We build hospital X-ray equipment and sell it through dealers, who install and service it. Heart and vessel clinics ask them for a floor-mounted angiography C-arm with its patient table.

1. The beam must tilt 45° towards the patient's head and 40° towards the feet. It must also roll 200° round the patient at 40°/s; other turning movements run at 20°/s. The beam's centre stays at one point throughout.
2. Leave 950 mm clear between the beam and the stand at the patient's head. The stand must swing 90° to either side, and staff must be able to push it aside by hand.
3. It carries our 100 kW water-cooled X-ray source with collimator (104 kg) and our 41 cm detector with grid (24 kg). The detector moves 270 mm along the beam.
4. The table takes a 204 kg patient. The tabletop comes down to 860 mm or lower, rises 270 mm, and travels 1.5 m lengthwise and 125 mm to each side. The last 1.1 m at the head end is free of metal.
5. Each cover in the beam may absorb no more than 1.2 mm of aluminium would.
6. A power cut or one failed brake must not drop anything, nor may any other single part, unless it is several times stronger than needed. Moving parts slow down near a person and stop on touch. IEC 60601-1 applies.
7. Prepared floors are fixed. Stand: 600 mm circle, 12 M20 anchors on 550 mm, 225 mm cable opening. Table: 571.5 x 429 mm, ten M16 anchors, centred 1,395 mm from the stand's centre. Accessory rails are 25 x 10 mm to EN ISO 19054.
8. Ceilings can be as low as 2.7 m. Stand and table together weigh at most 1,500 kg.
9. Dealers' fitters must be able to change any motor without unbolting stand or table from the floor.
10. We need 300 a year. It is a premium product, but hardened moulds don't pay at that number. We are a machine and sheet-metal shop, and our lathes take nothing over 300 mm across.

## Design

## One point that three axes share

The beam's centre must stay put, so all three turning axes cross there. A vertical axis swings the stand, a horizontal one rolls the arc round the patient, and the arc slides through its carriage for the tilt.

The height of that point follows from what lies below it. The X-ray head reaches 942 mm down and the floor-level nose is 108 mm high. With 20 mm between them when the beam is upright, and about 10 mm at a slight tilt, the centre stands at 1,070 mm.

| Choice | Taken | Alternative | Why it loses |
|---|---|---|---|
| Swing axis | through the beam's centre | in the column, 1.40 m away | a 90° swing moves the centre by 1.40 × √2 = 1.98 m |
| Arc | 470 mm beside the roll axis | in line with it | 950 mm clear plus a 130 mm deep arc is 1,080 mm, which is below the floor |
| Arc drive | two toothed belts | curved rack and pinion | one load path; either belt can hold alone |
| Table lift | self-locking screw | ball screw, same 6 mm lead | 5.6 kN × 6 mm / 2π = 5.3 N·m drives it down if a brake fails |
| Large covers | vacuum-formed | injection-moulded | a hardened mould for each, at 300 a year |

The offset arc leaves 1,070 mm clear at the head. Its price is an unbalance about the roll axis, estimated at 885 N·m at worst and still to be weighed.

## What each drive must hold and move

| Axis | Need | Drive, rated | Reduction |
|---|---|---|---|
| Swing | 550 kg·m² (estimate) to 20°/s in 0.5 s: 384 N·m | 540 N·m | 683:1 |
| Roll | 885 N·m | 1,150 N·m | 400:1 |
| Tilt | unbalance about the arc's centre, detector lowered: some 450 N·m (estimate) | 660 N·m | 868:1 |
| Detector lift | 50 kg: 0.5 kN | 1.5 kN | 5 mm screw, 50:22 belt |
| Table height | about 570 kg: 5.6 kN | 8 kN | 6 mm screw, 15:1 |

At 40°/s the roll motor turns at 40/6 × 400 = 2,670 rpm, within its 3,000. At 20°/s the swing and tilt motors, also good for 3,000, turn at 20/6 × 683 = 2,280 and 20/6 × 868 = 2,890 rpm.

**Swing.** The drive walks a chain round a fixed wheel of 128 teeth, which is laser-cut from 6 mm plate. At 540 N·m the chain pulls 540/0.259 = 2.1 kN and breaks at 18 kN. A spring-closed clutch keeps the motor's brake connected when power fails. A key on the hub opens it, so that staff can push the stand by its rear handle.

**Roll.** A 19-tooth pinion drives a 76-tooth gear, module 4. The tooth force is 885/0.152 = 5.8 kN. A needle bearing 2 mm behind the teeth keeps most of it off the gearbox's own bearings. The second brake holds 4 N·m × 400 = 1,600 N·m.

**Tilt.** The belts pull 660/0.774 = 0.85 kN together; each is good for 2.6 kN. Sixteen rollers run on hardened steel wires in the arc's flanks, because bare aluminium would wear under them. With the arc turned on its side, 2.7 kN × 0.71 m / 0.112 m / 4 puts about 4.3 kN on each loaded roller.

**Detector lift.** A brake on the screw itself holds 1.5 N·m against about 0.4, and closes when the encoders show that the belt has parted. A safety nut backs up the ball nut.

## A tabletop with no metal under the head

Two steel beams, 40 x 80 mm on edge, stop 1,310 mm short of the head end. From there the carbon sandwich top carries alone.

Fully out, the patient and top load the front guide blocks with about 5.5 kN·m. At a rail-screw hole the two beams see about 75 N/mm²; S355 of this thickness yields at 345. The riser takes 6.7 kN·m, so each of its eight blocks carries 6.7/0.146/4 = 11.5 kN against a static rating of 57.

A safety nut follows 3 mm under the jack's nut.

## Pieces, materials and processes

| Pieces | Material | Process and what it asks |
|---|---|---|
| L-arm base | cast iron | sand-cast with 14 mm walls; a screwed sole plate closes it against twist |
| Column | S235 | 8 mm sheet, bent and welded; bearing seat milled after welding |
| Offset arm, tube arm | aluminium A356 | sand-cast hollow over one core |
| Arc | aluminium 6063 | extruded, rolled, then flanks and grooves milled about one centre |
| Track wires | stainless 420 | rolled soft, then hardened |
| Roll gear, pinion | 42CrMo4, 16MnCr5 | hobbed and hardened; the 312 mm gear's blank is milled, since the lathe can't take it |
| Cheeks, mast, lift plates, saddle | aluminium 6061 | milled from plate |
| Formed covers | ABS V0 | vacuum-formed, with draft, most on spacers |
| Sheet covers | steel DC01, aluminium 5052 | laser-cut, bent or rolled where needed |
| Covers in the beam | polycarbonate | vacuum-formed, unfilled and unpainted |
| Bumpers | foam | pressed in simple two-part moulds |
| Pedestal, riser | S235 | laser-cut plate; column welded, riser bolted |

Bearings, gearboxes, servos, rail guides, screws, encoders, the carbon top and the safety sensors are bought.

## Touching a person

Proximity foils sense a body at about 60 mm and slow the turning axes to 8°/s. That is 0.14 m/s at 1 m, or 2.8 mm in a 20 ms delay. The detector's tray floats on four switches and gives 10 mm. A contact strip, ring and mat guard its edge, the top of the X-ray head and the arc's end.

## Cables and water

No axis turns a full circle under power, so slack loops replace slip rings. The lines rise through the floor opening, wind in a loose spiral under the nose, and pass along the beam, up the column and through a 120 mm duct in the roll bearing. A 124 mm hose with swivelling elbows takes them on to the arc. The water couplings stand in a drained well with a leak sensor.

## Assembly and service

Floor plate, swing ring and L-arm base come first. The swing drive then goes in from above and its chain is threaded. Column, offset arm, arc, X-ray head and detector lift follow; the lines are plugged in at the floor before the nose cover goes on, and drawn through near the end, before hatch and column are closed.

The swing drive measures about 312 x 240 mm and lifts out through a 332 x 248 mm hatch. Two motors are awkward. For the table's lift motor, top, saddle and crown plate must come off first. The roll motor comes out only with its gearbox, and the screw that holds the pinion is reached only with the offset arm off.

## Check against the brief

- **Tilt 45°/40°:** range met, 50° and 45°; centring the heart in steep views is open. The steep views need the tabletop raised to about 1,030 mm. With the 40 mm mattress that puts the patient's back level with the beam's centre, and the heart above it. The lowest tabletop that clears the X-ray head at 45° and 40° has to be worked out; if the heart still can't be centred, the head's top must become slimmer.
- **Roll 200° at 40°/s, others 20°/s:** range met, 222°; speeds covered by the motors, to be tested under load.
- **Fixed beam centre:** met by layout, sag under load to be tested; shims under the column set it on site.
- **Clear 950 mm; swing 90°:** met, 1,070 mm and 100°.
- **Pushing by hand:** with power on the clutch opens for it, force to be tested. Missed without power: the clutch must then slip, at 853 N·m / 1.56 m, about 550 N at the handle. That is too much for one person. The clutch needs a mechanical release with a lever beside the rear handle; the force on that lever has to be worked out.
- **Source and detector; 270 mm travel:** travel met, 300 mm; strength under the 104 and 24 kg is open, as told under single failures. The bumper at the arc's end stands out only 10 mm towards the lift, so the screw heads on the lift's back panel pass it with 2.25 mm to spare; 12 mm would leave 0.25, less than pressed foam varies.
- **Table height:** met, 780 mm bare or 820 with its mattress, and 300 mm of rise.
- **Table travel:** met, 1,700 mm and 140 mm each way. With the stand in line, only about 770 mm is free at working height.
- **Patient 204 kg:** beams and riser guides met by calculation; the carbon top's 1,310 mm overhang to be tested under proof load.
- **Metal-free 1.1 m:** met, 1,310 mm.
- **Covers in the beam:** about 1 mm of aluminium each by estimate; to be tested.
- **Single failures:** roll and detector lift have second brakes, and belts and nuts are backed up; to be tested. In a power cut every motor's brake closes; roll has the least in hand, 6 × 400 = 2,400 N·m against 885. Castings, arc, column, mast, bearings and their screws carry alone: that they are several times stronger than needed isn't shown, and must be worked out before release. Tilt has one brake, with only the friction of its 80:1 worm gearbox behind it, and both its belts run over one pulley. Both roll brakes still hold through one gearbox, rated at 600/221 = 2.7 times the standing torque, and one pinion; both are oversized instead of doubled. For roll that should do: the pinion breaks at six times the standing load, and such gearboxes bear at least twice their rating in an emergency stop, 1,200/221 = 5.4 times. The maker must confirm this for the weighed unbalance, or a stronger gearbox is needed. Tilt misses the need. It needs a second spring-closed brake that grips the arc itself and holds at least the drive's 660 N·m, since the 450 is an estimate; the carriage must make room for it.
- **Slowing, touch stops:** to be tested at the detector, the X-ray head's top and the arc's end; missed at the X-ray head's sides, the hood, carriage, stand and table, which have no sensors. They need proximity foils and contact strips wherever they can close on a person, under the tabletop too, but with no metal in its last 1.1 m at the head end; how far each part runs on after a touch has to be worked out, as it sets the strip's thickness, and the strips must stay out of the 10 mm between X-ray head and nose.
- **IEC 60601-1:** to be tested.
- **Floor faces and rails:** met: 600 mm circle, 12 M20 on 550 mm, 225 mm opening; 571.5 x 429 mm, ten M16, 1,395 mm away; rails 25 x 10 mm.
- **Ceiling 2.7 m:** met; no position reaches above 2.42 m.
- **Mass 1,500 kg:** met, 1,340 kg.
- **Motors changed with floor plates anchored:** met, though the offset arm has to come off for the roll motor.
- **No hardened moulds; lathe limit:** met: vacuum-forming and pressed foam need none, and the largest turned piece, the pinion's bearing holder, is 186 mm across against 300.
- **Cost:** not costed.

The model that follows doesn't yet have the three changes asked for in this list: the clutch's release, the tilt brake and the added sensors. All three hold up its release, and so do the open questions of the roll gearbox's strength, the parts that carry alone and the heart's height in steep views.

design.py (build123d, millimetres) builds the pieces and their assembly, and ends with product, the parts list, where each made piece names the folder of its shop programs. Its other words: bodies: what moves as one, the first standing still; joins: how the copies of a body hold; joints: a tree, each at 0 in the pose drawn; after: joints that move first; holds_by: the pair that keeps a setting, or hand, or load; stops: copies that meet at the end of a range; couples: gears, screws, belts and cables; followers: pushed along until they touch; cables: drawn only; order: each copy with the way it comes from, and how far; show: about six seconds of the product at work; stands: false if it is held, hung or bolted down; mounted: what a wall, door or bench holds; beside: lies by the product; pushed: stays until it is moved on; slings: cloth or cord fast to two bodies; carries: the load of its use; yearly: how many are made in a year; spec: the ratings, loads, sizes and flows of such a product; drives: what moves each axis; tools: tool points with their payload; unit: two parts of one bought reducer or screw; tolerances: datums, sizes and fits that matter, by piece. Part 1 of 6:

FILE: design.py
"""Floor-mounted angiography positioner: L-arm, offset pivot arm, sliding C-arc, detector lift, and the patient table."""
import functools
import math
from typing import NamedTuple

from build123d import *


# ---------------------------------------------------------------- sizes
# L-arm pieces are built about the floor axis, the pieces that it carries about the isocentre,
# the table's pieces about the pedestal's axis, and pieces with several copies about their own.
ISO, TABLE_X = 1070, -1395
SKIN, LARGE_SKIN, DRAFT, SHEET = 3, 4, 2, 1.5  # walls and draft of formed covers; thickness of sheet covers
PLATE, RIM_GAP = 20, 0.4  # a formed cover sits on its spacers, with its rim clear
EDGE_BREAK = 0.3  # on cut edges that a hand meets
FACED = PLATE - 0.5  # a plate with one face milled flat
TAPE, TAPE_WIDTH, READ_GAP = 1.5, 10, 0.5  # the encoders' code tapes
OVERRUN = 2  # mm or degrees from the end of a driven axis's travel to its stop
STOP_D, STOP_SHANK, STOP_LENGTH = 30, 16, 50

# L-arm
SOLE_Z, BEAM_TOP, BEAM_HALF, KINK_X = 38, 210, 155, 600
NOSE_R, NOSE_TOP, NOSE_FLAT_X, NOSE_RIM_Z = 330, 108, 130, 28
GUSSET_X, STUB_TOP = 1075, 455
IRON_WALL, NOSE_GAP = 14, 6
COLUMN_FRONT, COLUMN_X, COLUMN_BACK, COLUMN_HALF = 1305, 1402, 1500, 147
COLUMN_WALL, COLUMN_BEND, COLUMN_TOP = 8, 10, 1130
HEAD_R, HEAD_NECK, HEAD_NECK_Z, HEAD_SHOULDER_Z = 182, 100, 780, 945
TIE_HEIGHTS, TIE_WIDTH = (560, 1000), 40
DOWEL_FIT, DOWEL_FLOAT = 10.02, 1  # the column foot's hole and slot for its dowels, and the room each way along the slot
BAND_R, BAND_FRONT, BAND_BACK = 203.5, 1242, 1328
BAND_LIP, BAND_SEAM, ENGRAVED = 12, 54, (1, 0.3)  # a seam behind its front edge, and one across it so many degrees each side of the bottom; their width and depth
COVER_FOOT_X, COVER_LEAN, COVER_EDGE_Z, COVER_CORNER = 1526, 1.6, 920, 25
# Column cover: x, half width at the column, half width and height about the pivot, fullness
COVER_ROWS = [(BAND_BACK + 1, 160, 203, 203, 2.0), (1450, 157, 188, 170, 2.5), (1570, 154, 160, 116, 3.2)]
HANDLE_D, HANDLE_HALF, HANDLE_Z, HANDLE_BEND_X = 20, 72, ISO + 170, 1490
HANDLE_SCREW_X = 1450
HANDLE_START, HANDLE_WALL, HANDLE_POST = 1340, 2, (15.875, 150)  # posts of 5/8 inch bar
POD_HALF, POD_LOW, POD_FRONT = 98, 740, COLUMN_FRONT - 23

# Swivel
FLOOR_D, FLOOR_BORE, ANCHOR_CIRCLE, HATCH_D = 600, 225, 550, 230
PAN_WALL, WELL_IN, WELL_SPAN, WELL_R, DRAIN_D = 3, 75, (-125, -3), 92, 16  # the floor socket, and its well for the water couplings
SWIVEL_TRAVEL, SWIVEL_STOP_R = 100, 283
SLEW_OD, SLEW_RACE, SLEW_ID, SLEW_STEP, SLEW_CIRCLES = 450, 386, 320, 5, (420, 350)
RING_WIDTH = 35
SLEW_SEAT = FACED + RING_WIDTH + SLEW_STEP
CHAIN_PITCH, CHAIN_ROLLER, CHAIN_INSIDE, CHAIN_WIDTH, CHAIN_HIGH = 12.7, 8.51, 7.75, 17, 11.8  # roller chain 08B-1, ISO 606
WHEEL_Z, WHEEL, WHEEL_TEETH, SPROCKET_TEETH, WHEEL_BORE = FACED + RING_WIDTH, 6, 128, 15, 394
DRIVE_X, DRIVE_SEAT, DRIVE_PLATE, DRIVE_LENGTH, BLOCK_Y, TAKE_UP = 809, 82, 10, 164, 106, 6  # for a chain of 204 links
SOLE, LID, LID_PLAN = 6, 4, (700, 1060, -137, 137, 8)
WORM_RATIO, WORM_OFFSET, WORM_HALF, WORM_FLANGE, WORM_PILOT, WORM_CIRCLE, SHAFT_D = 80, 50, 43, 80, 70, 85, 25
CLUTCH_D, CLUTCH_HIGH = 106, 36
KEYWAYS = {12: (4, 7.8), 14: (5, 9.3), 19: (6, 12.3), 25: (8, 15.8), 40: (12, 23.3)}  # DIN 6885 by shaft: width, and reach from the axis

# Pivot
ROLLER_OD, ROLLER_RACE, ROLLER_ID, ROLLER_CIRCLES = 295, 228, 160, (270, 184)  # RU228
RELIEF, RELIEF_D, LAND_D = 1, 240, 216  # each seat touches one of its flush rings only
PIVOT_SEAT, PIVOT_BORE, HEAD_BORE, PIVOT_TRAVEL = COLUMN_FRONT + 2, 130, 140, (-117, 105)
GEAR_FACE = PIVOT_SEAT - RING_WIDTH
MODULE, BACKLASH, TOOTH_WIDTH = 4, 0.15, 26
GEAR_TEETH, PIVOT_TEETH, PIVOT_RATIO, GEAR_HUB, GEAR_PILOT, PILOT_LENGTH = 76, 19, 100, 216, 144, 4
GEAR_FRONT = GEAR_FACE - RELIEF - TOOTH_WIDTH
PINION_Z = ISO - MODULE * (GEAR_TEETH + PIVOT_TEETH) / 2
PINION_BORE, PINION_LENGTH, PINION_RECESS = 40, 59, (52, 4.5)
HUB_D, NEEDLE_OD, NEEDLE_WIDTH = 60, 72, 25  # NK60/25 runs on the pinion's hub
QUILL_D, QUILL_NOSE, QUILL_FLANGE, QUILL_BORE = 82, 51, (186, 22), 66
ANGLE_PILOT, ANGLE_CIRCLE, ANGLE_FLANGE = (130, 6), 165, 15  # output face of a size 142 planetary gearbox
DUCT_SPAN, DUCT_WALL = (GEAR_FACE - 20, COLUMN_FRONT + PLATE + 15), 5
SECTOR, SECTOR_RADII, PIVOT_STOP, PIVOT_STOP_R = 5, (114, 180), (65, 60, 22), 170
ANGLE_HALF, SAFETY_BRAKE, SAFETY_CIRCLE, SAFETY_SHAFT = 62, (87, 36), 72, 14  # the second brake stands on the gearbox, opposite the motor

# Offset arm and arc
ARC_Y, ARC_IN, ARC_OUT, ARC_HALF = -470, 645, 775, 70
ARC_MID = (ARC_IN + ARC_OUT) / 2
ARC_LOW, ARC_END_X = -80, -55  # angle of the lower end; x of the straight upper end
ARC_TRAVEL = (-45, 50)
CHANNEL_IN, CHANNEL_OUT, CHANNEL_FLOOR = 683, 741, 40
TRACK_R = (CHANNEL_IN + CHANNEL_OUT) / 2
HOLLOW_IN, HOLLOW_OUT, HOLLOW_HALF = 657, 747, 30
WIRE_D, WIRE_RADII, WIRE_Y, WIRE_GROOVE = 10, (682.5, 741.5), 56, 10.1
ARC_STOCK = 1.5  # milled off each flank after rolling
BELT_PITCH, BELT_WIDTH, BELT, BELT_YS, BELT_SPAN = 8, 20, 5, (27, 48), (-74.5, 88)  # two toothed belts lie on the arc, their smooth backs out
BELT_R, BELT_Y, BELT_GROOVE = ARC_OUT - BELT, sum(BELT_YS) / 2, 42
BELT_GRIP, BELT_TAIL, BELT_CLAMP = 4.5, 1.5, 10  # an end clamp: degrees over the belt and beyond it, height
ARC_TEETH, ARC_DRIVE_R, ARC_DRIVE_ANGLE, IDLER_D, IDLER_SPREAD = 56, 858, 5, 120, 10  # steel cords need 120 for a reverse bend
IDLER_R = ARC_OUT + IDLER_D / 2 + 0.1
ARC_RATIO = math.tau * (ARC_OUT - 1) / (ARC_TEETH * BELT_PITCH)  # the cords lie 1 under the belts' backs
BUFFER_LOW, BUFFER_X, BUFFER_D = -69, -28, 32
STOP_ROD_D, READER_ANGLE, READER_PAD = 25, 19, 12  # the rods that meet the buffers; place and packing of the arc's encoder head
THROAT, ARM_BACK, ARM_TOP, ARM_BOTTOM, CARRIAGE_HALF = 1070, 1238, 168, -180, 123
CARRIAGE_IN, CARRIAGE_TOP, CARRIAGE_LOW = 672, 35.5, -20
STRUT_FRONT, STRUT_BACK, STRUT_HALF, STRUT_WALL = 1095, 1235, 140, 20
STRUT_LID, HAND_HOLES = 14, [(-250, 120), (-470, 90)]  # its back wall, and y and diameter of the holes in it
CHEEK, CHEEK_GAP, CHEEK_IN, CHEEK_ENDS, GUARD = 25, 75, 690, (-17.5, 33), 10
STRUT_END = ARC_Y - CHEEK_GAP - CHEEK
STRUT_SEAT = STRUT_END - 6  # the face that carries the hose's collar
ROLLER_REACH = 26.65  # from a track roller's axis to its wire's
# Load rollers: angle, and the radius that the eccentric stud is set to
ROLLERS = [(a, WIRE_RADII[1] - ROLLER_REACH) for a in (30, 21, -5.5, -14.5)] + [(a, WIRE_RADII[0] + ROLLER_REACH) for a in (25.5, 16.5, -1, -10)]
GUIDE_ANGLES, GUIDE_R, GUIDE_D = (27, -11), 759, 32

# X-ray head. Rows: height of the section's middle, its tilt, x from and to, half width, fullness
SEAM_Z, SEAM_TILT, BELL_TOP, PAN_BOTTOM, RIM = -742, 10, -420, -942, 10
SEAM_ROW = (SEAM_Z, SEAM_TILT, -352, 360, 250, 2.5)
BELL_ROWS = [SEAM_ROW, (-690, 8.5, -318, 341, 244, 2.55), (-632, 6.5, -262, 314, 234, 2.85), (-565, 4.5, -225, 278, 217, 3.4),
             (-493, 2.2, -201, 231, 194, 4.1), (BELL_TOP, 0, -180, 180, 168, 5)]
PAN_ROWS = [SEAM_ROW, (-800, 7.5, -338, 360, 244, 2.5), (-855, 5, -310, 342, 224, 2.5), (-900, 2.5, -258, 288, 186, 2.4),
            (-929, 0.8, -188, 206, 135, 2.3), (PAN_BOTTOM, 0, -110, 120, 78, 2.2)]
TUBE_Z, TUBE_R, TUBE_FOOT_Y, FOCUS_Z, BEAM_HOLE = -780, 100, -115, -720, 170
ELBOW_RUN, ELBOW_R, ELBOW_CORNER = 25, 100, 28  # the tube arm
BLISTER_R, BLISTER_Y = 112, -243  # the bell's raised face round the tube arm
LEDGE_X, LEDGE_Z, LEDGE_R, LEDGE_LEAN = 318, -664, 50, 14  # the scoop round the screw at the bell's end
TONGUE, TONGUE_HIGH, TONGUE_Z, SHIM = 60, 80, -702, 1.5
CRADLE_Y = TUBE_FOOT_Y - PLATE

# Lift and detector
STROKE = 300
BUMPER, BUMPER_LEAD, BUMPER_OPENING, CONTACT = 34, 15, 246, 4  # the detector's bumper leads its face; each bumper lies on a contact layer
HOOD_X, HOOD_HALF, HOOD_BACK, HOOD_LOW, HOOD_TOP, SLOT_TOP = -146, 170, -375, 595, 1245, 1205
SCOOP_WIDTH, SCOOP_LOW, SCOOP_DEPTH = 160, 950, 8  # the U-shaped recess in the hood's front
PANEL_SEAM, PANEL_SEAM_HALF, PANEL_SEAM_Z = (4, 1), 150, SLOT_TOP + 6
DETECTOR_HALF, DETECTOR_FACE, DETECTOR_SEAM, DETECTOR_TOP = 270, 435, 512, 673
DECK_Z, DECK = 518, 12  # the plate that carries the detector
DETECTOR, GRID, FOIL, FACE_TRAVEL = 62, 4, 0.5, 10  # thickness of detector, scatter grid and proximity foils; how far the tray gives way
MAST_X, MAST_TOP = ARC_END_X - CHEEK, 825
SLOT_X, SLOT_HALF = MAST_X + CHEEK / 2, CHEEK / 2 + 2
BLIND, BLIND_Y, BLIND_HALF, CASSETTE = 0.6, HOOD_BACK + SKIN + 1, SLOT_HALF + 6, 32  # the roller blind behind the slot
GUIDE_HIGH, RAIL_SHORT, RAIL_PITCH, BLOCK_HOLES = 40, 480, 60, 35  # size 25 profile rails, ISO 12090
SLIDE_X, SLIDE_TOP = MAST_X - GUIDE_HIGH, 1135
LIFT_RAILS, LIFT_RAIL_Z, LIFT_BLOCKS = (-335, -235), 884, (690, 778)
SPINDLE_X, SPINDLE_Y, SPINDLE_LEAD, NUT_Z, LIFT_MOTOR_X, LIFT_TEETH = -29, -285, 5, 805, -197.5, (50, 22)  # for a belt of 520
SPINDLE_D, LIFT_SHAFT, LIFT_BELT, MOTOR_SINK, LIFT_TAKE_UP, BRAKE_TOP = 12, 14, 12, 12, 4, 24
END_X, END_LOW, END_TOP, END_HALF = -372, 655, 822, 80
WEIGHTS, WEIGHT_SIZE = 11, (128, 134)
WEIGHT_Z = END_TOP - SKIN - 20 - WEIGHT_SIZE[1] / 2
END_FLOOR = WEIGHT_Z - WEIGHT_SIZE[1] / 2 - END_LOW

# Hose
HOSE_D, HOSE_Y, HOSE_R, HOSE_PITCH = 124, -685, 215, 15
CUFF_D, CUFF_BEND, CUFF_END, SPIGOT_D, SPIGOT_LENGTH, CUFF_GROOVE = HOSE_D + 8.2, 70, 120, 84, 18, 76
CUFF_FACE, CUFF_WALL = CUFF_BEND + 20, 4
NECK_R, CUFF_RING_R = SPIGOT_D / 2 + 0.75 + CUFF_WALL, CUFF_GROOVE / 2 + 16.25
CUFF_Y, GROOVE_SPAN = HOSE_Y + CUFF_FACE, (2.8, 8.2)
ARM_PORT, ARM_LEAN, ARC_PORT_R, ARC_PORT_ANGLE, ARC_LEAN = (1155, -10), -21, 622, 12, 8
BOX_LOW, BOX_HALF, BOX_Y = ARC_PORT_R - 50, 74, (ARC_Y - ARC_HALF - 2, ARC_Y + 24)

FOOT = (571.5, 429, 40)
TABLE_SEAT = 25
TURNTABLE, TURN_SPIGOT, TURN_BORE = 25, 3, 100
TURN_Z = TABLE_SEAT + RING_WIDTH - TURN_SPIGOT
TURN_TOP = TURN_Z + TURNTABLE
TURN_SIZE, CROWN_SIZE, PEDESTAL_CORNER = (586, 456), (626, 494), 25
SKIRT_SPAN, SLEEVE_SPAN, CAP_SPAN, CAP_X, CAP_HALF = (45, 510), (285, 690), (630, 703), (-335, 365), 262
DOG, DOG_R, DOG_Z, DOG_PIN = (14, 24, 40), 193, 15, 12
DOG_TRAVEL = (DOG[1] + DOG_PIN) / 2
UPRIGHT_X, UPRIGHT_HALF, UPRIGHT_SPAN, WEB, WEB_TOP = 204, 150, (44, 594), 10, 564
RISE_X, RAIL_RISE = UPRIGHT_X + PLATE - 1, UPRIGHT_SPAN[1] - UPRIGHT_SPAN[0]  # the rails' milled seat
LEG_X, LEG_HALF, LEG_LOW, TAB_HALF, CROWN_TOP = RISE_X + GUIDE_HIGH, 202, 188, 156, 690
CROWN_Z = CROWN_TOP - FACED
BALL_BLOCK, ROLLER_BLOCK, RAIL_BRAKE = 84, 98, 113  # lengths for size 25
RISE_RAIL_Y, RISE_BLOCKS, RISE_TRAVEL, RISE_STOP_Z = 130, (197, 343), (-100, 200), 490
JACK_AT, JACK_LEAD, JACK_RATIO, JACK_NUT_Z, THRUST_TUBE, THRUST_FLANGE, THRUST_CIRCLE = (112, -35), 6, 15, 326, (60.3, 5), (100, 15), 80
NUT_FLANGE, SAFETY_NUT, WEAR_GAP = 14, 24, 3
CROSS_RAIL_X, BRAKE_RAIL_X, CROSS_BLOCK_Y, CROSS_BRAKE_Y, CROSS_TRAVEL = LEG_X + 10, 160, 50, 35, 140
CROSS_STOP, ABSORBER_D, ABSORBER_LENGTH, ABSORBER_THREAD, ABSORBER_STROKE = (40, 30, 56), 14, 70, 24, 12
CROSS_END = CROSS_TRAVEL + CROSS_STOP[1] / 2
SADDLE_Z, SADDLE, WING, SADDLE_X, SADDLE_HALF, SPINE_HALF = CROWN_TOP + GUIDE_HIGH, 55, 20, (-300, 352), 234.5, 166
LONG_RAIL_Y, LONG_BLOCKS, LONG_TRAVEL = 200, (84, 303), (-30, 1670)
FRAME_Z, FRAME_X, FRAME_BAR, CROSSBAR, FRAME_STOP = SADDLE_Z + WING + GUIDE_HIGH, (-1635, 385), (40, 80), (40, 50), (60, 40, 30)
FRAME_MID, FRAME_HALF, RAIL_LONG = sum(FRAME_X) / 2, LONG_RAIL_Y + FRAME_BAR[0] / 2, FRAME_X[1] - FRAME_X[0]
FRAME_INSIDE = FRAME_HALF - FRAME_BAR[0]
SHOULDER, LONG_PITCH = 2, RAIL_PITCH // 2  # depth of the long rails' milled seats, and the pitch of their screws
FRAME_TOP = FRAME_Z - SHOULDER + FRAME_BAR[1]
BELLY_X, BELLY_HALF, BELLY_HIGH, BELLY_END, BELLY_NOSE = (-755, SADDLE_X[1]), SADDLE_HALF + SHEET, 57, 35, 40
TOP_Z, TOP_LENGTH, TOP_HALF, TOP, MATTRESS = FRAME_Z + CROSSBAR[1], 3330, 230, 40, 20
TOP_FLOAT = 3  # room each way along the slots for the top's screws
SIDE_RAIL, SIDE_RAIL_GAP, SIDE_RAIL_Z = (1980, 10, 25), 30, FRAME_Z + CROSSBAR[1] / 2  # 25 x 10 medical rail, EN ISO 19054
POSTS, POST_PITCH = 11, 188
CONSOLE_PLAN, CONSOLE_TOP, CONSOLE_FLOOR, CONSOLE_BASE, CLAMP_LENGTH = (-150, 150, 22, 146), 40, -43, 6, 100
CONSOLE_HOLES, CONSOLE_GLAND = [(x, 84) for x in (-90, -30, 30, 90)], (90, 45)

# From stop to stop; the controller keeps OVERRUN short of each
SWIVEL_RANGE, PIVOT_RANGE, ARC_RANGE, LIFT_RANGE, RISE_RANGE = (
    [low - OVERRUN, high + OVERRUN] for low, high in ((-SWIVEL_TRAVEL, SWIVEL_TRAVEL), PIVOT_TRAVEL, ARC_TRAVEL, (-STROKE, 0), RISE_TRAVEL))


# ---------------------------------------------------------------- helpers
def polar(r, angle):
    return r * math.cos(math.radians(angle)), r * math.sin(math.radians(angle))


def at_x(x):
    """Sketch plane (y, z) whose normal is +x."""
    return Plane.YZ.offset(x)


def at_y(y):
    """Sketch plane (x, z) whose normal is -y."""
    return Plane.XZ.offset(-y)


def at_z(z):
    return Plane.XY.offset(z)


def outline(*corners, inset=0):
    """A face through corners (u, v) or (u, v, radius), moved inward by inset."""
    points = [c[:2] for c in corners]
    if sum(a[0] * b[1] - a[1] * b[0] for a, b in zip(points, points[1:] + points[:1])) < 0:
        points.reverse()
    with BuildSketch() as s:
        Polygon(*points, align=None)
        for c in corners:
            if len(c) > 2:
                fillet(s.vertices().sort_by_distance((c[0], c[1], 0))[0], c[2])
        if inset:
            offset(amount=-inset, kind=Kind.INTERSECTION)
    return s.sketch


def block(x0, x1, y0, y1, z0, z1):
    return Solid.make_box(abs(x1 - x0), abs(y1 - y0), abs(z1 - z0), Plane((min(x0, x1), min(y0, y1), min(z0, z1))))


def rod(d, start, way, length):
    return Solid.make_cylinder(d / 2, length, Plane(start, z_dir=way))


def oval(angle, fullness):
    """A point of the unit superellipse: fullness 2 is a circle, 6 nearly a square."""
    c, s = polar(1, angle)
    r = (abs(c) ** fullness + abs(s) ** fullness) ** (-1 / fullness)
    return r * c, r * s


def off_plane(edges, axis, *levels):
    """The edges that don't lie in the planes square to axis ("X", "Y" or "Z") at these levels."""
    return [e for e in edges if not any(all(abs(getattr(e @ t, axis) - v) < 0.01 for t in (0, 0.5, 1)) for v in levels)]


def on_arc(r, angle, y=ARC_Y):
    x, z = polar(r, angle)
    return Vector(x, y, z)


def circle_of(d, count, first=0):
    return [polar(d / 2, first + 360 * k / count) for k in range(count)]


def corners_of(width, height):
    return [(u * width / 2, v * height / 2) for u, v in ((1, 1), (-1, 1), (-1, -1), (1, -1))]


def turned(*profile):
    """The solid of a profile (radius, z) about Z."""
    with BuildPart() as p:
        revolve(Plane.XZ * outline(*profile), Axis.Z)
    return p.part


def gear_face(teeth):
    """Involute teeth of 20 degrees, with the root radius that a hob leaves; tooth 0 is centred on +x."""
    pitch = MODULE * teeth / 2
    base, tip, root = pitch * math.cos(math.radians(20)), pitch + MODULE, pitch - 1.25 * MODULE

    def half_angle(r):
        roll, mesh = math.acos(min(base / r, 1)), math.radians(20)
        return math.degrees((math.pi * MODULE / 2 - BACKLASH) / (2 * pitch) + math.tan(mesh) - mesh - math.tan(roll) + roll)

    start, edges = max(base, root), []
    for k in range(teeth):
        middle = 360 * k / teeth
        up, down = ([polar(r, middle + side * half_angle(r)) for r in (root, start, pitch, tip)] for side in (-1, 1))
        edges += [Edge.make_three_point_arc(*up[1:]), Edge.make_line(up[3], down[3]), Edge.make_three_point_arc(*down[:0:-1])]
        if start > root:
            edges += [Edge.make_line(*up[:2]), Edge.make_line(*down[:2])]
        edges.append(Edge.make_line(down[0], polar(root, middle + 360 / teeth - half_angle(root))))
    face = Face(Wire(edges))
    return face.fillet_2d((0.38 + 3 / teeth) * MODULE, [v for v in face.vertices() if math.hypot(v.X, v.Y) < root + 0.01])


def chain_radius(teeth):
    return CHAIN_PITCH / 2 / math.sin(math.pi / teeth)


def sprocket_face(teeth):
    """Roller seats and flanks to ISO 606."""
    r, seat, edges = chain_radius(teeth), 0.51 * CHAIN_ROLLER, []
    half_seat = 65 - 45 / teeth
    lip, tip = Vector(r, 0) + polar(seat, 180 - half_seat), Vector(polar(r + 0.3 * CHAIN_PITCH, 155 / teeth))
    flank = Edge.make_tangent_arc(lip, polar(1, 90 - half_seat), tip)
    gap = [Edge.make_three_point_arc((lip.X, -lip.Y), (r - seat, 0), lip), flank, flank.mirror(Plane.XZ), Edge.make_line(tip, polar(tip.length, 205 / teeth))]
    for k in range(teeth):
        edges += [edge.rotate(Axis.Z, 360 * k / teeth) for edge in gap]
    return Face(Wire(edges))


def keyway(d, z0, z1):
    """In a hub, on its +x side."""
    width, reach = KEYWAYS[d]
    return block(0, reach, -width / 2, width / 2, z0, z1)


def key(d, z0, z1):
    width, reach = KEYWAYS[d]
    return block(0, reach - 0.3, 0.02 - width / 2, width / 2 - 0.02, z0, z1)


def pulley_radius(teeth, pitch):
    """Over the teeth of a pulley for a round-tooth belt."""
    return teeth * pitch / math.tau - pitch / 10


def pulley_grooves(teeth, pitch):
    """Diameter and centres of its grooves."""
    return pitch * 5 / 8, circle_of(2 * pulley_radius(teeth, pitch) - pitch / 5, teeth)


def pulley_face(teeth, pitch):
    d, centres = pulley_grooves(teeth, pitch)
    with BuildSketch() as s:
        Circle(pulley_radius(teeth, pitch))
        with Locations(centres):
            Circle(d / 2, mode=Mode.SUBTRACT)
    return s.sketch


# ---------------------------------------------------------------- places
X, Y, Z = Vector(1, 0, 0), Vector(0, 1, 0), Vector(0, 0, 1)
FLOOR, CENTRE, TABLE = Location(), Pos(0, 0, ISO), Pos(TABLE_X, 0, 0)
SIDES = (-1, 1)


def place(origin, z_dir, x_dir=None):
    return Location(Plane(origin, x_dir=x_dir, z_dir=z_dir))


def spots(where, points, z=0):
    """Points (u, v) at height z of a place or plane."""
    return [Plane(where).from_local_coords((u, v, z)) if isinstance(where, Location) else where.from_local_coords((u, v, z)) for u, v in points]


WORM_INPUT = place((WORM_FLANGE, WORM_OFFSET, 0), -X, Y)  # a motor's face on its gearbox; its shaft points along z
ANGLE_INPUT = place((115, 0, -115), -X, Y)
SWIVEL_DRIVE = Pos(DRIVE_X, 0, DRIVE_SEAT + WORM_HALF)
SPROCKET = Pos(DRIVE_X, 0, WHEEL_Z)
LEAK_SENSOR = Pos(*polar(WELL_R, WELL_SPAN[0] + 12), PAN_WALL)
PIVOT_RING = place((PIVOT_SEAT, 0, ISO), -X, -Z)
PIVOT_DRIVE = place((COLUMN_FRONT + PLATE + QUILL_FLANGE[1], 0, PINION_Z), -X, -Z)
SAFETY_SEAT = ANGLE_INPUT.position.X + ANGLE_HALF
PIVOT_BRAKE = PIVOT_DRIVE * ANGLE_INPUT * Pos(0, 0, SAFETY_SEAT)
PIVOT_PINION = place((GEAR_FACE - TOOTH_WIDTH, 0, PINION_Z), X, -Z)
PIVOT_GEAR = place((GEAR_FACE - RELIEF, 0, 0), -X, -Z)
PIVOT_DUCT = place((DUCT_SPAN[0], 0, 0), X)
PIVOT_STOP_PLACE = Pos(COLUMN_FRONT - PIVOT_STOP[0] / 2, 0, ISO + PIVOT_STOP_R)
SECTOR_PLACE = Rot(-sum(PIVOT_TRAVEL) / 2, 0, 0) * place((GEAR_FRONT, 0, 0), -X, -Z)
HANDLE_POSTS = [place((COLUMN_FRONT + PLATE, s * HANDLE_HALF, HANDLE_Z), X, s * Y) for s in SIDES]
RELEASE_KEY = Rot(-9, 0, 0) * place((1140, 186.9, 0), (*polar(1, 105), 0))
ARC_DRIVE = place(on_arc(ARC_DRIVE_R, ARC_DRIVE_ANGLE, ARC_Y - CHEEK_GAP + WORM_HALF), -Y, -Z)
ARC_PULLEY = place(on_arc(ARC_DRIVE_R, ARC_DRIVE_ANGLE, ARC_Y + BELT_Y), Y, -Z)
IDLER_PLACES = [place(on_arc(IDLER_R, ARC_DRIVE_ANGLE + s * IDLER_SPREAD, ARC_Y + BELT_Y), Y, X) for s in SIDES]
BELT_PLACES = [Location(at_y(ARC_Y + y)) for y in BELT_YS]
BELT_CLAMPS = [place((0, ARC_Y + BELT_Y, 0), -s * Y, on_arc(1, a, 0)) for s, a in zip(SIDES, BELT_SPAN)]
ROLLER_PLACES = [place(on_arc(r, a, ARC_Y + s * WIRE_Y), s * Y, X) for s in SIDES for a, r in ROLLERS]
GUIDE_PLACES = [place(on_arc(GUIDE_R, a, ARC_Y + s * (CHEEK_GAP + CHEEK)), s * Y, on_arc(1, a, 0)) for s in SIDES for a in GUIDE_ANGLES]
GUARD_PLACES = [place(on_arc(TRACK_R, a, ARC_Y + s * (CHEEK_GAP + CHEEK / 2)), on_arc(end, a + 90, 0), s * Y) for end, a in zip(SIDES, CHEEK_ENDS) for s in SIDES]
STOP_RODS = [guard * Pos(WIRE_Y - CHEEK_GAP - CHEEK / 2, 0, GUARD) for guard in GUARD_PLACES]
GUIDE_AXLE = place((0, 0, ARC_HALF + GUIDE_D / 2 - CHEEK_GAP - CHEEK), X, Y)
TUBE_ARM = Rot(0, -90 - ARC_LOW, 0)
TUBE_ARM_END = TUBE_ARM * place((-ELBOW_RUN - ELBOW_R, CRADLE_Y, -ARC_MID), Y, X)
SHIM_PLACES = [TUBE_ARM * place((TONGUE / 2, ARC_Y + s * HOLLOW_HALF, -ARC_MID), -s * Y, X) for s in SIDES]
TONGUE_DOWELS = [shim * Pos(0, 16, -15) for shim in SHIM_PLACES]
SEAM = Pos(0, 0, SEAM_Z) * Rot(0, -SEAM_TILT, 0)
HOSE_BOX = Rot(0, -ARC_PORT_ANGLE, 0)
CUFFS = [Pos(x, HOSE_Y, z) * Rot(0, lean, 0) for (x, z), lean in ((ARM_PORT, ARM_LEAN), (polar(ARC_PORT_R, ARC_PORT_ANGLE), ARC_LEAN))]
LIFT_MOTOR = Pos(LIFT_MOTOR_X, SPINDLE_Y, SLIDE_TOP + DECK + MOTOR_SINK)
SPINDLE = Pos(SPINDLE_X, SPINDLE_Y, SLIDE_TOP + DECK)
LIFT_BELT_Z = SLIDE_TOP + DECK + BRAKE_TOP + 4
FACE_SWITCHES = [place((x, y, DECK_Z), -Z, X) for x, y in corners_of(480, 280)]
SLOT = Pos(SLOT_X, 0, 0)
JACK = Pos(*JACK_AT, TURN_TOP + WORM_HALF) * Rot(0, 0, 180)
JACK_NUT = Pos(*JACK_AT, JACK_NUT_Z)
FLANGE_PLACES = [JACK_NUT, Pos(*JACK_AT, CROWN_Z - THRUST_FLANGE[1])]
SPINDLE_PULLEY = CENTRE * place((SPINDLE_X, SPINDLE_Y, LIFT_BELT_Z + LIFT_BELT), -Z, X)
LIFT_PULLEY = CENTRE * Pos(LIFT_MOTOR_X, SPINDLE_Y, LIFT_BELT_Z)
MOTOR_FACES = [SWIVEL_DRIVE * WORM_INPUT, CENTRE * ARC_DRIVE * WORM_INPUT, TABLE * JACK * WORM_INPUT, PIVOT_DRIVE * ANGLE_INPUT]
SERVO_PLACES = [face * Rot(0, 0, turn) for face, turn in zip(MOTOR_FACES, (180, 0, -90))]
# Keys carry the torque; the set screws only keep the hubs in place
SET_SCREWS = {name: hub * place((0, bore / 2 + 8, z), Y) for name, hub, bore, z in (
    *[(name, face, 19, 25) for name, face in zip(("swivel rotor", "arc rotor", "jack rotor", "pivot rotor"), MOTOR_FACES)],
    ("swivel sprocket", SPROCKET, SHAFT_D - 0.03, -7), ("arc pulley", CENTRE * ARC_PULLEY, SHAFT_D - 0.03, 0),
    ("spindle", SPINDLE_PULLEY, SPINDLE_D, -7), ("lift rotor", LIFT_PULLEY, LIFT_SHAFT, -7))}
BOARD_PLACES = [place((COLUMN_FRONT + COLUMN_WALL + 20, 0, 570), X, Y), place((0, -UPRIGHT_HALF - WEB - 10, 290), -Y, X)]
BOARD, BOARD_HOLES, BOARD_BORE = (190, 110, 2), corners_of(174, 94), 5.3
CONTROL_PLUG, STOP_PLUG, GUARD_PLUG, KEY_PLUG = [(x, -45) for x in (-52, -12, 22, 56)]
BRAKE_PLUGS, BRAKES = [(x, 45) for x in range(-72, 73, 16)], 6  # the brakes, then the clutch, then the table's releases
CONSOLE_PLACES = [place((x, s * (FRAME_HALF + SIDE_RAIL_GAP), SIDE_RAIL_Z), Z, s * X) for x, s in ((-150, 1), (-490, 1), (-1460, -1))]
SOCKET_PLACES, SOCKET_HIGH = [c * Pos(*CONSOLE_GLAND, CONSOLE_FLOOR - CONSOLE_BASE - 4) for c in CONSOLE_PLACES], 18

# Rails stand on z = 0 and run along x; so do their blocks.
LIFT_RAIL_PLACES = [place((SLIDE_X, y, LIFT_RAIL_Z), X, Z) for y in LIFT_RAILS]
LIFT_BLOCK_PLACES = [place((SLIDE_X, y, z), X, Z) for y in LIFT_RAILS for z in LIFT_BLOCKS]
RISE_RAIL_PLACES = [place((s * RISE_X, t * RISE_RAIL_Y, sum(UPRIGHT_SPAN) / 2), s * X, Z) for s in SIDES for t in SIDES]
RISE_BLOCK_PLACES = [place((s * RISE_X, t * RISE_RAIL_Y, z), s * X, Z) for s in SIDES for t in SIDES for z in RISE_BLOCKS]
CROSS_RAIL_PLACES = [place((x, 0, SADDLE_Z), -Z, Y) for x in (-CROSS_RAIL_X, CROSS_RAIL_X, BRAKE_RAIL_X)]
CROSS_BLOCK_PLACES = [rail * Pos(t * CROSS_BLOCK_Y, 0, 0) for rail in CROSS_RAIL_PLACES[:2] for t in SIDES]
LONG_RAIL_PLACES = [place((FRAME_MID, s * LONG_RAIL_Y, FRAME_Z), -Z, X) for s in SIDES]
LONG_BLOCK_PLACES = [place((x, s * LONG_RAIL_Y, FRAME_Z), -Z, X) for s in SIDES for x in LONG_BLOCKS]
RAIL_BRAKE_PLACES = [CROSS_RAIL_PLACES[2] * Pos(CROSS_BRAKE_Y, 0, 0), place((sum(LONG_BLOCKS) / 2, LONG_RAIL_Y, FRAME_Z), -Z, X)]
ALONG_STOP_X = FRAME_X[0] + CROSSBAR[0] + LONG_TRAVEL[1] + STOP_D / 2
FRAME_STOPS = [place((ALONG_STOP_X + STOP_D / 2 - LONG_TRAVEL[0] + FRAME_STOP[0] / 2, s * (FRAME_INSIDE - FRAME_STOP[1] / 2), TOP_Z - 20), Z, s * X) for s in SIDES]
# Swivel, lift, table height (two), table along (two)
STOP_PINS = [Pos(-SWIVEL_STOP_R, 0, FACED), place((SLIDE_X, -227, ARC_IN - OVERRUN - STOP_D / 2), X),
             *[place((s * (UPRIGHT_X + PLATE), 0, RISE_STOP_Z), s * X) for s in SIDES], *[Pos(ALONG_STOP_X, s * 146, SADDLE_Z + SADDLE) for s in SIDES]]
CROSS_STOP_PLACE = Pos(0, 0, CROWN_TOP + CROSS_STOP[2] / 2)
ABSORBERS = [place((0, s * CROSS_END, SADDLE_Z + WING / 2), s * Y) for s in SIDES]
LIFT_PADS = [Pos(SLOT_X, SPINDLE_Y + s * 50, MAST_TOP) for s in SIDES]
COLUMN_DOWELS = [(COLUMN_X, s * 108, STUB_TOP - 14) for s in SIDES]
LOCK_CIRCLE, LOCK_STATIONS, LOCK_BOLT, LOCK_TAPER, LOCK_NOSE, LOCK_STROKE, LOCK_HIGH, BUSH = 340, 24, 14, 6, 24, 14, 56, (22, 14)
LOCK = place((-LOCK_CIRCLE / 2, 0, TURN_TOP), Z, Y)
BUSH_PLACES = [Pos(*q, FOOT[2]) for q in circle_of(LOCK_CIRCLE, LOCK_STATIONS, 180)]
JUNCTION, CHIMNEY, CHIMNEY_D = Pos(-420, -120, SADDLE_Z), Pos(-60, 0, CROWN_TOP), 36
PEDESTAL_CLEAT = place((-40, UPRIGHT_HALF, 300), -Y, -X)
FOOT_SWITCH = Pos(145, 520, 0)

# Encoders. An end head stands among a guide's blocks and reads with its top; a side head reads along its -x.
# A straight tape lies on z = 0 and runs along x.
READ_OFF = TAPE + READ_GAP
END_HEADS = {"lift": place((MAST_X, SPINDLE_Y, 680), -X, Z), "height": place((-RISE_X, -60, RISE_STOP_Z), -X, Z), "across": place((45, 0, CROWN_TOP), Z, Y)}
SHORT_TAPES = [head * place((middle, 0, GUIDE_HIGH), -Z, X) for head, middle in zip(END_HEADS.values(), (STROKE / 2, -sum(RISE_TRAVEL) / 2, 0))]
SIDE_HEADS = {"swivel": place((READ_OFF - SLEW_ID / 2, 0, FACED), Z, X), "pivot": place((COLUMN_FRONT + PLATE, 0, ISO + PIVOT_BORE / 2 + READ_OFF), X, Z),
              "turn": place((0, ROLLER_OD / 2 + READ_OFF, TURN_Z), -Z, Y), "along": place((215, READ_OFF - FRAME_INSIDE, SADDLE_Z + SADDLE), Z, Y),
              "arc": place(on_arc(ARC_OUT + READ_GAP, READER_ANGLE, ARC_Y - CHEEK_GAP + READER_PAD), Y, on_arc(1, READER_ANGLE, 0))}
LONG_TAPE = place((SIDE_HEADS["along"].position.X - sum(LONG_TRAVEL) / 2, -FRAME_INSIDE, FRAME_Z + TAPE_WIDTH / 2), Y, X)
END_HEAD_HOLES, SIDE_HEAD_HOLES = circle_of(38, 2), [(22, s * 12) for s in SIDES]


# ---------------------------------------------------------------- screws and holes
# Socket screws are class 12.9; all but the covers' screws get medium threadlocker.
PITCH = {4: 0.7, 5: 0.8, 6: 1, 8: 1.25, 10: 1.5, 12: 1.75, 14: 1.5, 16: 2, 20: 2.5}  # coarse, but for the shock absorbers' M14 x 1.5
TAP_DRILL = {4: 3.3, 5: 4.2, 6: 5, 8: 6.8, 10: 8.5, 12: 10.2, 14: 12.5, 16: 14}
CLEARANCE = {4: 4.5, 5: 5.5, 6: 6.6, 8: 9, 10: 11, 12: 13.5, 16: 17.5, 20: 22}
HEAD = {4: 7, 5: 8.5, 6: 10, 8: 13, 10: 16, 12: 18, 16: 24, 20: 30}
COUNTERSINK = {5.5: 11.2, 6.6: 13.45}  # by clearance hole, for ISO 10642
STUD = 8  # threaded end of a cover's spacer


class Screws(NamedTuple):
    """A set of screws. grip: what they clamp; sink: depth of a counterbore; spacer: length of the spacers that they go into."""
    body: str
    d: int
    length: int
    heads: list
    way: Vector
    grip: float
    sink: float = 0
    spacer: int = 0
    kind: str = "Screw"

    @property
    def piece(self):
        return f"{self.kind} M{self.d}" + f"x{self.length}" * (self.kind != "Anchor")


class Bore(NamedTuple):
    """kind: "drill", "sunk" (with a countersink), "flat" (a counterbore), "ream" or "tap"."""
    at: Vector
    way: Vector
    d: float
    depth: float
    kind: str = "drill"
    blind: bool = False


def cover_screws(body, heads, way, spacer=0, grip=SKIN):
    return Screws(body, 5, 10, [Vector(h) for h in heads], way, grip, spacer=spacer, kind="Cover screw")


def motor_screws(body, face):
    """The usual 80 servo flange: a 70 pilot and four M6 on a 90 circle."""
    return Screws(body, 6, 20, spots(face, circle_of(90, 4, 45), -10), Plane(face).z_dir, 10)


def rail_stations(length):
    """Fully out, top and rated patient lift each long rail's end with 13 kN: three screws lie under the block and take 4.4 kN each, against 24 to break."""
    pitch = LONG_PITCH if length == RAIL_LONG else RAIL_PITCH
    count = length // pitch
    return [((k - (count - 1) / 2) * pitch, 0) for k in range(count)]


def rail_screws(body, rails, length=RAIL_SHORT):
    return Screws(body, 6, 25, [h for rail in rails for h in spots(rail, rail_stations(length), 13)], -Plane(rails[0]).z_dir, 13, 9)


def block_screws(body, blocks, thick, grip=13, length=20):
    heads = [h for b in blocks for h in spots(b, corners_of(BLOCK_HOLES, BLOCK_HOLES), GUIDE_HIGH + grip)]
    return Screws(body, 6, length, heads, -Plane(blocks[0]).z_dir, grip, thick - grip)


def cover_x(z):
    return COVER_FOOT_X + z * math.tan(math.radians(COVER_LEAN))


def pedestal_screws(body, size, z, side, xs=(-200, 0, 200), spacer=0):
    return cover_screws(body, [(x, side * (size[1] / 2 + SHEET), z) for x in xs], -side * Y, spacer, SHEET)


SLANT = 0.35  # what a wall's draft adds between head and spacer
SCREWS = {
    "gantry anchors": Screws("floor", 20, FACED, spots(FLOOR, circle_of(ANCHOR_CIRCLE, 12, 15), FACED), -Z, FACED, kind="Anchor"),
    "floor socket": Screws("floor", 6, 16, spots(FLOOR, circle_of(260, 2, 90), FACED + 4), -Z, 4),
    "slewing ring": Screws("floor", 10, 55, spots(FLOOR, circle_of(SLEW_CIRCLES[0], 12), WHEEL_Z + WHEEL), -Z, RING_WIDTH + WHEEL),
    **{f"{axis} head": Screws(body, 5, 16, spots(head, SIDE_HEAD_HOLES, 8), -Plane(head).z_dir, 8, 7)
       for (axis, head), body in zip(SIDE_HEADS.items(), ("floor", "L-arm", "pedestal", "saddle"))},
    **{f"{axis} head": Screws(body, 5, 12, spots(head, END_HEAD_HOLES, 4), -Plane(head).z_dir, 4) for (axis, head), body in zip(END_HEADS.items(), ("arc", "pedestal", "riser"))},
    "base": Screws("L-arm", 10, 55, spots(FLOOR, circle_of(SLEW_CIRCLES[1], 12, 15)[1:-1], SLEW_SEAT + 29), -Z, 29, 16),
    "sole": Screws("L-arm", 6, 16, spots(FLOOR, [(x, s * y) for x, y in ((330, 217), *[(640 + 165 * k, 136) for k in range(6)]) for s in SIDES], SOLE_Z - SOLE), Z, SOLE,
                   kind="Sunk screw"),
    "drive plate": Screws("L-arm", 10, 25, spots(Pos(DRIVE_X, 0, 0), corners_of(120, 2 * BLOCK_Y), DRIVE_SEAT), -Z, DRIVE_PLATE),
    "swivel gearbox": Screws("L-arm", 8, 20, spots(SWIVEL_DRIVE, circle_of(WORM_CIRCLE, 4, 45), -WORM_HALF - DRIVE_PLATE), Z, DRIVE_PLATE, kind="Button screw"),
    "swivel motor": motor_screws("L-arm", SWIVEL_DRIVE * WORM_INPUT),
    "nose cover": cover_screws("L-arm", spots(FLOOR, [polar(270, a) for a in (80, 140, 220, 280)], NOSE_TOP), -Z, grip=LARGE_SKIN),
    "column": Screws("L-arm", 12, 40, spots(Pos(COLUMN_X, 0, 0), corners_of(110, 216), STUB_TOP + PLATE), -Z, PLATE),
    "pivot ring": Screws("L-arm", 10, 40, spots(PIVOT_RING, circle_of(ROLLER_CIRCLES[0], 12), 24), X, 24, 11),
    "pivot gearbox": Screws("L-arm", 10, 55, spots(PIVOT_DRIVE, circle_of(ANGLE_CIRCLE, 4, 45), -ANGLE_FLANGE), -X, ANGLE_FLANGE + QUILL_FLANGE[1]),
    "end washer": Screws("pivot pinion", 6, 16, [PIVOT_PINION.position], X, PINION_RECESS[1], kind="Sunk screw"),
    "pivot motor": motor_screws("L-arm", PIVOT_DRIVE * ANGLE_INPUT),
    "pivot brake": Screws("L-arm", 5, 30, spots(PIVOT_BRAKE, circle_of(SAFETY_CIRCLE, 3), 20), -Z, 20, SAFETY_BRAKE[1] - 20),
    "pivot stop": Screws("L-arm", 10, 40, spots(at_x(COLUMN_FRONT + PLATE), [(s * 18, ISO + PIVOT_STOP_R) for s in SIDES]), -X, PLATE),
    "stop sector": Screws("offset arm", 6, 16, spots(SECTOR_PLACE, [polar(128, a) for a in range(-45, 46, 18)], SECTOR), X, SECTOR, kind="Sunk screw"),
    "handle": Screws("L-arm", 10, 40, spots(at_x(COLUMN_FRONT), [(s * HANDLE_HALF, HANDLE_Z) for s in SIDES]), X, PLATE),
    **{f"handle {s}": cover_screws("L-arm", [(HANDLE_SCREW_X, s * (HANDLE_HALF + HANDLE_D / 2), HANDLE_Z)], -s * Y, grip=HANDLE_WALL) for s in SIDES},
    "gantry board": cover_screws("L-arm", spots(BOARD_PLACES[0], BOARD_HOLES, BOARD[2]), -X, 20, BOARD[2]),
    "column cover": cover_screws("L-arm", [(cover_x(z) + 0.15, s * 95, z) for z in TIE_HEIGHTS for s in SIDES], -X, 50, LARGE_SKIN + SLANT),
    "pod": cover_screws("L-arm", spots(at_x(POD_FRONT), [(s * 60, POD_LOW + 26) for s in SIDES]), X, 20),
    **{f"band {a}": cover_screws("L-arm", [(COLUMN_FRONT + PLATE / 2, polar(BAND_R, a)[0], ISO + polar(BAND_R, a)[1])], -Vector(0, *polar(1, a)), 20, SHEET)
       for a in (-30, 90, 210)},
    "offset arm": Screws("offset arm", 10, 90, [h for h in spots(PIVOT_GEAR, circle_of(ROLLER_CIRCLES[1], 12, 15), 70 - RELIEF) if h.Y > -85], X, 70,
                         GEAR_FACE - 70 - STRUT_FRONT),
    **{f"cheek {s}": Screws("offset arm", 12, 45, spots(at_x(STRUT_FRONT + 20), [(ARC_Y + s * (CHEEK_GAP + CHEEK / 2), z) for z in (-102, -76, 76, 102)]), -X, 20,
                            STRUT_BACK - STRUT_FRONT - 20) for s in SIDES},
    **{f"guides {s}": Screws("offset arm", 5, 16, [h for g in GUIDE_PLACES[1 + s:3 + s] for h in spots(g, circle_of(60, 2, 90), 5)], -s * Y, 5) for s in SIDES},
    **{f"guards {s}": Screws("offset arm", 6, 25, [h for g in GUARD_PLACES[1 + s:3 + s] for h in spots(g, circle_of(22, 2, 90), GUARD)], -Plane(GUARD_PLACES[1 + s]).z_dir, GUARD)
       for s in SIDES},
    **{f"stop rod {k}": Screws("offset arm", 6, 20, spots(where, [(0, 0)], -GUARD), Plane(where).z_dir, GUARD, kind="Sunk screw") for k, where in enumerate(STOP_RODS, 1)},
    "arc head": Screws("offset arm", 5, 30, spots(SIDE_HEADS["arc"], SIDE_HEAD_HOLES, 8), -Y, 8 + READER_PAD, 7),
    "arc gearbox": Screws("offset arm", 8, 35, spots(ARC_DRIVE, circle_of(WORM_CIRCLE, 4, 45), WORM_HALF + CHEEK), Y, CHEEK),
    "arc motor": motor_screws("offset arm", ARC_DRIVE * WORM_INPUT),
    **{f"carriage cover {s}": cover_screws("offset arm", spots(at_y(ARC_Y + s * CARRIAGE_HALF), [(745, 300), (815, -145), (1030, 105)]), -s * Y, 20) for s in SIDES},
    "hub cover": cover_screws("offset arm", spots(at_x(THROAT + 2), [(-260, s * 90) for s in SIDES]), X, 20),
    "strut panel": cover_screws("offset arm", spots(at_x(ARM_BACK), [(y, s * (STRUT_HALF - 11)) for y in (-145, -440) for s in SIDES]), -X),
    "collar": Screws("offset arm", 5, 30, spots(Pos(ARM_PORT[0], 0, ARM_PORT[1]) * Location(at_y(CUFF_Y)), circle_of(108, 3)), Y, STRUT_SEAT - CUFF_Y,
                     kind="Sunk screw"),
    **{f"cuff {k}": cover_screws(body, [(CUFFS[k] * Pos(0, CUFF_FACE - sum(GROOVE_SPAN) / 2, -CUFF_RING_R)).position], Plane(CUFFS[k]).z_dir, grip=0)._replace(length=16)
       for k, body in enumerate(("arm cuff", "arc cuff"))},  # their tips run in the spigots' grooves
    **{f"belt clamp {k}": Screws("arc", 6, 20, [spots(c, [polar(BELT_R + BELT_CLAMP, BELT_TAIL / 2)], s * 11)[0] for s in SIDES], -Plane(c * Rot(0, 0, BELT_TAIL / 2)).x_dir,
                                 BELT_CLAMP, kind="Sunk screw") for k, c in enumerate(BELT_CLAMPS, 1)},
    "hose box": Screws("arc", 5, 80, [(HOSE_BOX * Pos(BOX_LOW, y, s * (BOX_HALF - 9))).position for s in SIDES for y in (ARC_Y - 52, ARC_Y + 10)], Plane(HOSE_BOX).x_dir,
                       math.sqrt(ARC_IN ** 2 - (BOX_HALF - 9) ** 2) - BOX_LOW),
    **{f"tongue {s}": Screws("arc", 10, 25, spots(TUBE_ARM * Location(at_y(ARC_Y + s * CHANNEL_FLOOR)), [(x, -ARC_MID) for x in (16, 44)]), -s * Y,
                             CHANNEL_FLOOR - HOLLOW_HALF + SHIM) for s in SIDES},
    "cradle": Screws("arc", 10, 30, spots(TUBE_ARM_END, corners_of(100, 90), 9), -Y, 9, 11),
    "tube": Screws("arc", 10, 35, spots(at_y(CRADLE_Y), [(x, FOCUS_Z - 20 + z) for x, z in corners_of(216, 90)]), Y, PLATE),
    "collimator": Screws("arc", 6, 16, spots(FLOOR, corners_of(130, 178), TUBE_Z + TUBE_R + 21), -Z, 6),
    "bell": cover_screws("arc", spots(FLOOR, corners_of(190, 120), BELL_TOP), -Z, 20, LARGE_SKIN),
    "bell end": cover_screws("arc", [(LEDGE_X + 13, 0, LEDGE_Z)], -Z, 80, LARGE_SKIN),
    "pan": cover_screws("arc", spots(FLOOR, corners_of(120, 60), PAN_BOTTOM), Z, 50, LARGE_SKIN),
    "mast": Screws("arc", 10, 35, spots(at_x(ARC_END_X - 14), [(ARC_Y + s * 54, z) for s in SIDES for z in (662, 760)]), X, 14, 11),

    "weights": Screws("arc", 12, 240, spots(at_x(MAST_X - WEIGHTS * PLATE), [(ARC_Y - 50, TRACK_R), (ARC_Y + 20, 761)]), X, WEIGHTS * PLATE),
    "end cover": cover_screws("arc", [(MAST_X - PLATE * (k + 0.5), ARC_Y, END_TOP) for k in (1, WEIGHTS - 1)], -Z, 20),
    "end floor": Screws("arc", 6, 20, [Vector(MAST_X - PLATE * (k + 0.5), ARC_Y, END_LOW) for k in range(4, WEIGHTS, 3)], Z, END_FLOOR, kind="Sunk screw"),
    "blind bar": cover_screws("arc", [(SLOT_X, HOOD_BACK - 12, ARC_OUT + SKIN)], -Z),
    "lift blocks": block_screws("arc", LIFT_BLOCK_PLACES, CHEEK),
    "nut housing": Screws("arc", 6, 25, spots(at_x(ARC_END_X - 15), [(SPINDLE_Y + s * 20, NUT_Z - 28) for s in SIDES]), X, 15, 10),
    "ball nut": Screws("arc", 5, 20, spots(Pos(SPINDLE_X, SPINDLE_Y, NUT_Z), circle_of(38, 4, 45), 10), -Z, 10),
    "lift rails": rail_screws("detector", LIFT_RAIL_PLACES),
    "top bracket": Screws("detector", 8, 25, spots(FLOOR, [(SLIDE_X - PLATE / 2, SPINDLE_Y + y) for y in (-55, 0, 55)], SLIDE_TOP + DECK), -Z, DECK),
    "spindle bearing": Screws("detector", 5, 20, spots(SPINDLE, circle_of(66, 4, 45), 10), -Z, 10),
    "lift motor": Screws("detector", 5, 16, spots(LIFT_MOTOR, circle_of(70, 4, 45), -6), Z, 6),
    "motor mount": Screws("detector", 5, 30, spots(LIFT_MOTOR, corners_of(44, 96), PLATE - MOTOR_SINK), -Z, PLATE),
    "deck": Screws("detector", 8, 20, spots(FLOOR, [(SLIDE_X - PLATE / 2, y) for y in (-225, -150, -60, 30)], DECK_Z + 5), Z, DECK - 5, 5, kind="Button screw"),
    "detector": Screws("detector", 6, 20, spots(FLOOR, corners_of(400, 400), DECK_Z + DECK), -Z, DECK),
    "tray": cover_screws("tray", [(q.position.X, q.position.Y, DETECTOR_FACE) for q in FACE_SWITCHES], Z),
    "detector cover": cover_screws("detector", spots(FLOOR, [(200, -120), (-220, -200), (60, -215)], DETECTOR_TOP), -Z, 140),
    "back panel": cover_screws("detector", spots(at_y(HOOD_BACK), [(SLIDE_X - PLATE / 2, z) for z in (835, 1005)] + [(x, SLIDE_TOP + DECK / 2) for x in (-210, -25)]), Y, 20),
    "table anchors": Screws("table foot", 16, FOOT[2] - 17, spots(FLOOR, [(x, s * 182) for x in (-250, -150, 150, 250) for s in SIDES] + circle_of(500, 2), FOOT[2] - 17), -Z,
                            FOOT[2] - 17, 17, kind="Anchor"),
    "table socket": Screws("table foot", 5, 12, spots(FLOOR, circle_of(144, 2), TABLE_SEAT - RELIEF + 4), -Z, 4),
    "junction box": cover_screws("saddle", spots(JUNCTION, circle_of(90, 2, 90), -SHEET), Z, grip=SHEET),
    "table ring": Screws("table foot", 10, 40, spots(FLOOR, circle_of(ROLLER_CIRCLES[0], 12), TABLE_SEAT + 24), -Z, 24, 11),
    "turntable": Screws("pedestal", 10, 30, spots(FLOOR, circle_of(ROLLER_CIRCLES[1], 12, 15), TURN_TOP - 11), -Z, TURNTABLE - TURN_SPIGOT - 11, 11),
    "table lock": Screws("pedestal", 8, 25, spots(LOCK, circle_of(54, 2), 8), -Z, 8),
    "jack": Screws("pedestal", 8, 25, spots(JACK, [(s * 45, y) for s in SIDES for y in (-75, 100)], 10 - WORM_HALF), -Z, 10),
    "jack motor": motor_screws("pedestal", JACK * WORM_INPUT),
    "table board": cover_screws("pedestal", spots(BOARD_PLACES[1], BOARD_HOLES, BOARD[2]), Y, 10, BOARD[2])._replace(length=8),
    **{f"rise rails {s}": rail_screws("pedestal", RISE_RAIL_PLACES[1 + s:3 + s], RAIL_RISE) for s in SIDES},
    **{f"skirt {s}": pedestal_screws("pedestal", TURN_SIZE, TURN_TOP - 12, s) for s in SIDES},
    **{f"rise blocks {s}": block_screws("riser", RISE_BLOCK_PLACES[2 + 2 * s:6 + 2 * s], FACED) for s in SIDES},
    **{f"riser web {s}": Screws("riser", 10, 30, spots(at_y(s * (LEG_HALF + WEB)), [(t * CROSS_RAIL_X, LEG_LOW + 20 + 65 * k) for t in SIDES for k in range(7)]), -s * Y, WEB)
       for s in SIDES},
    "crown": Screws("riser", 10, 25, spots(FLOOR, [(s * CROSS_RAIL_X, t * y) for s in SIDES for t in SIDES for y in (CROSS_BLOCK_Y, 120, 180)], CROWN_TOP - 11), -Z, FACED - 11, 11),
    "jack nut": Screws("riser", 6, 25, spots(JACK_NUT, circle_of(THRUST_CIRCLE, 4, 45), THRUST_FLANGE[1]), -Z, THRUST_FLANGE[1]),
    "thrust tube": Screws("riser", 8, 25, spots(Pos(*JACK_AT, 0), circle_of(THRUST_CIRCLE, 4), CROWN_TOP - 9), -Z, FACED - 9, 9),
    **{f"sleeve {s}": pedestal_screws("riser", CROWN_SIZE, CAP_SPAN[0] - 8, s, (-200, 200), 35) for s in SIDES},  # under the cap's lip
    "pedestal cap": cover_screws("riser", spots(FLOOR, corners_of(460, 400), CAP_SPAN[1]), -Z, 10),
    "cross stop": Screws("riser", 10, 40, spots(FLOOR, circle_of(CROSS_STOP[0] / 2, 2), CROWN_Z), Z, FACED),
    "cross blocks": block_screws("riser", [*CROSS_BLOCK_PLACES, RAIL_BRAKE_PLACES[0]], FACED),
    "cross rails": rail_screws("saddle", CROSS_RAIL_PLACES),
    "near blocks": block_screws("saddle", LONG_BLOCK_PLACES[:2], WING),
    "far blocks": block_screws("saddle", [*LONG_BLOCK_PLACES[2:], RAIL_BRAKE_PLACES[1]], WING),
    **{f"belly {s}": cover_screws("saddle", spots(at_y(s * BELLY_HALF), [(x, SADDLE_Z + 12) for x in (-240, -30, 250)]), -s * Y, grip=SHEET) for s in SIDES},
    **{f"long rail {s}": rail_screws("top", [rail], RAIL_LONG) for s, rail in zip(SIDES, LONG_RAIL_PLACES)},
    **{f"crossbar {s}": Screws("top", 10, 60, [Vector(FRAME_X[0] + x, s * FRAME_HALF, SIDE_RAIL_Z) for x in (10, CROSSBAR[0] - 10)], -s * Y, FRAME_BAR[0]) for s in SIDES},
    **{f"frame stop {s}": Screws("top", 10, 60, spots(stop, [(t * 16, FRAME_STOP[1] / 2 + FRAME_BAR[0]) for t in SIDES]), -s * Y, FRAME_BAR[0]) for s, stop in zip(SIDES, FRAME_STOPS)},
    **{f"side rail {s}": Screws("top", 6, 50, [Vector(FRAME_MID + POST_PITCH * (k - POSTS // 2), s * (FRAME_HALF + SIDE_RAIL_GAP + SIDE_RAIL[1]), SIDE_RAIL_Z) for k in range(POSTS)],
                                -s * Y, SIDE_RAIL_GAP + SIDE_RAIL[1], kind="Sunk screw") for s in SIDES},
    **{f"table top {s}": Screws("top", 6, 16, spots(FLOOR, [(FRAME_MID + x, s * LONG_RAIL_Y) for x in range(-950, 951, 380)], FRAME_TOP + 6), -Z,
                                6, TOP_Z + TOP - FRAME_TOP - 6) for s in SIDES},  # in clearance holes, so that the top doesn't draw the beams off their gauge
    "consoles": Screws("top", 6, 40, [h for c in CONSOLE_PLACES for h in spots(c, [(0, SIDE_RAIL[1] / 2)], -SIDE_RAIL[2] / 2 - 40)], Z, 40 + SIDE_RAIL[2] / 2 + CONSOLE_FLOOR,
                       kind="Bolt"),
    **{f"console clamp {k}": Screws("top", 5, 16, spots(c, [(s * 35, 7) for s in SIDES], CONSOLE_FLOOR - CONSOLE_BASE), Z, CONSOLE_BASE) for k, c in enumerate(CONSOLE_PLACES, 1)},
    **{f"console {k}": cover_screws("top", spots(c, [(s * 122, 84) for s in SIDES], CONSOLE_TOP), -Z, 80) for k, c in enumerate(CONSOLE_PLACES, 1)},
}
FRAMES = {**dict.fromkeys(("floor", "L-arm", "pivot pinion"), FLOOR), **dict.fromkeys(("offset arm", "arc", "detector", "tray", "arm cuff", "arc cuff"), CENTRE)}  # every other body: TABLE
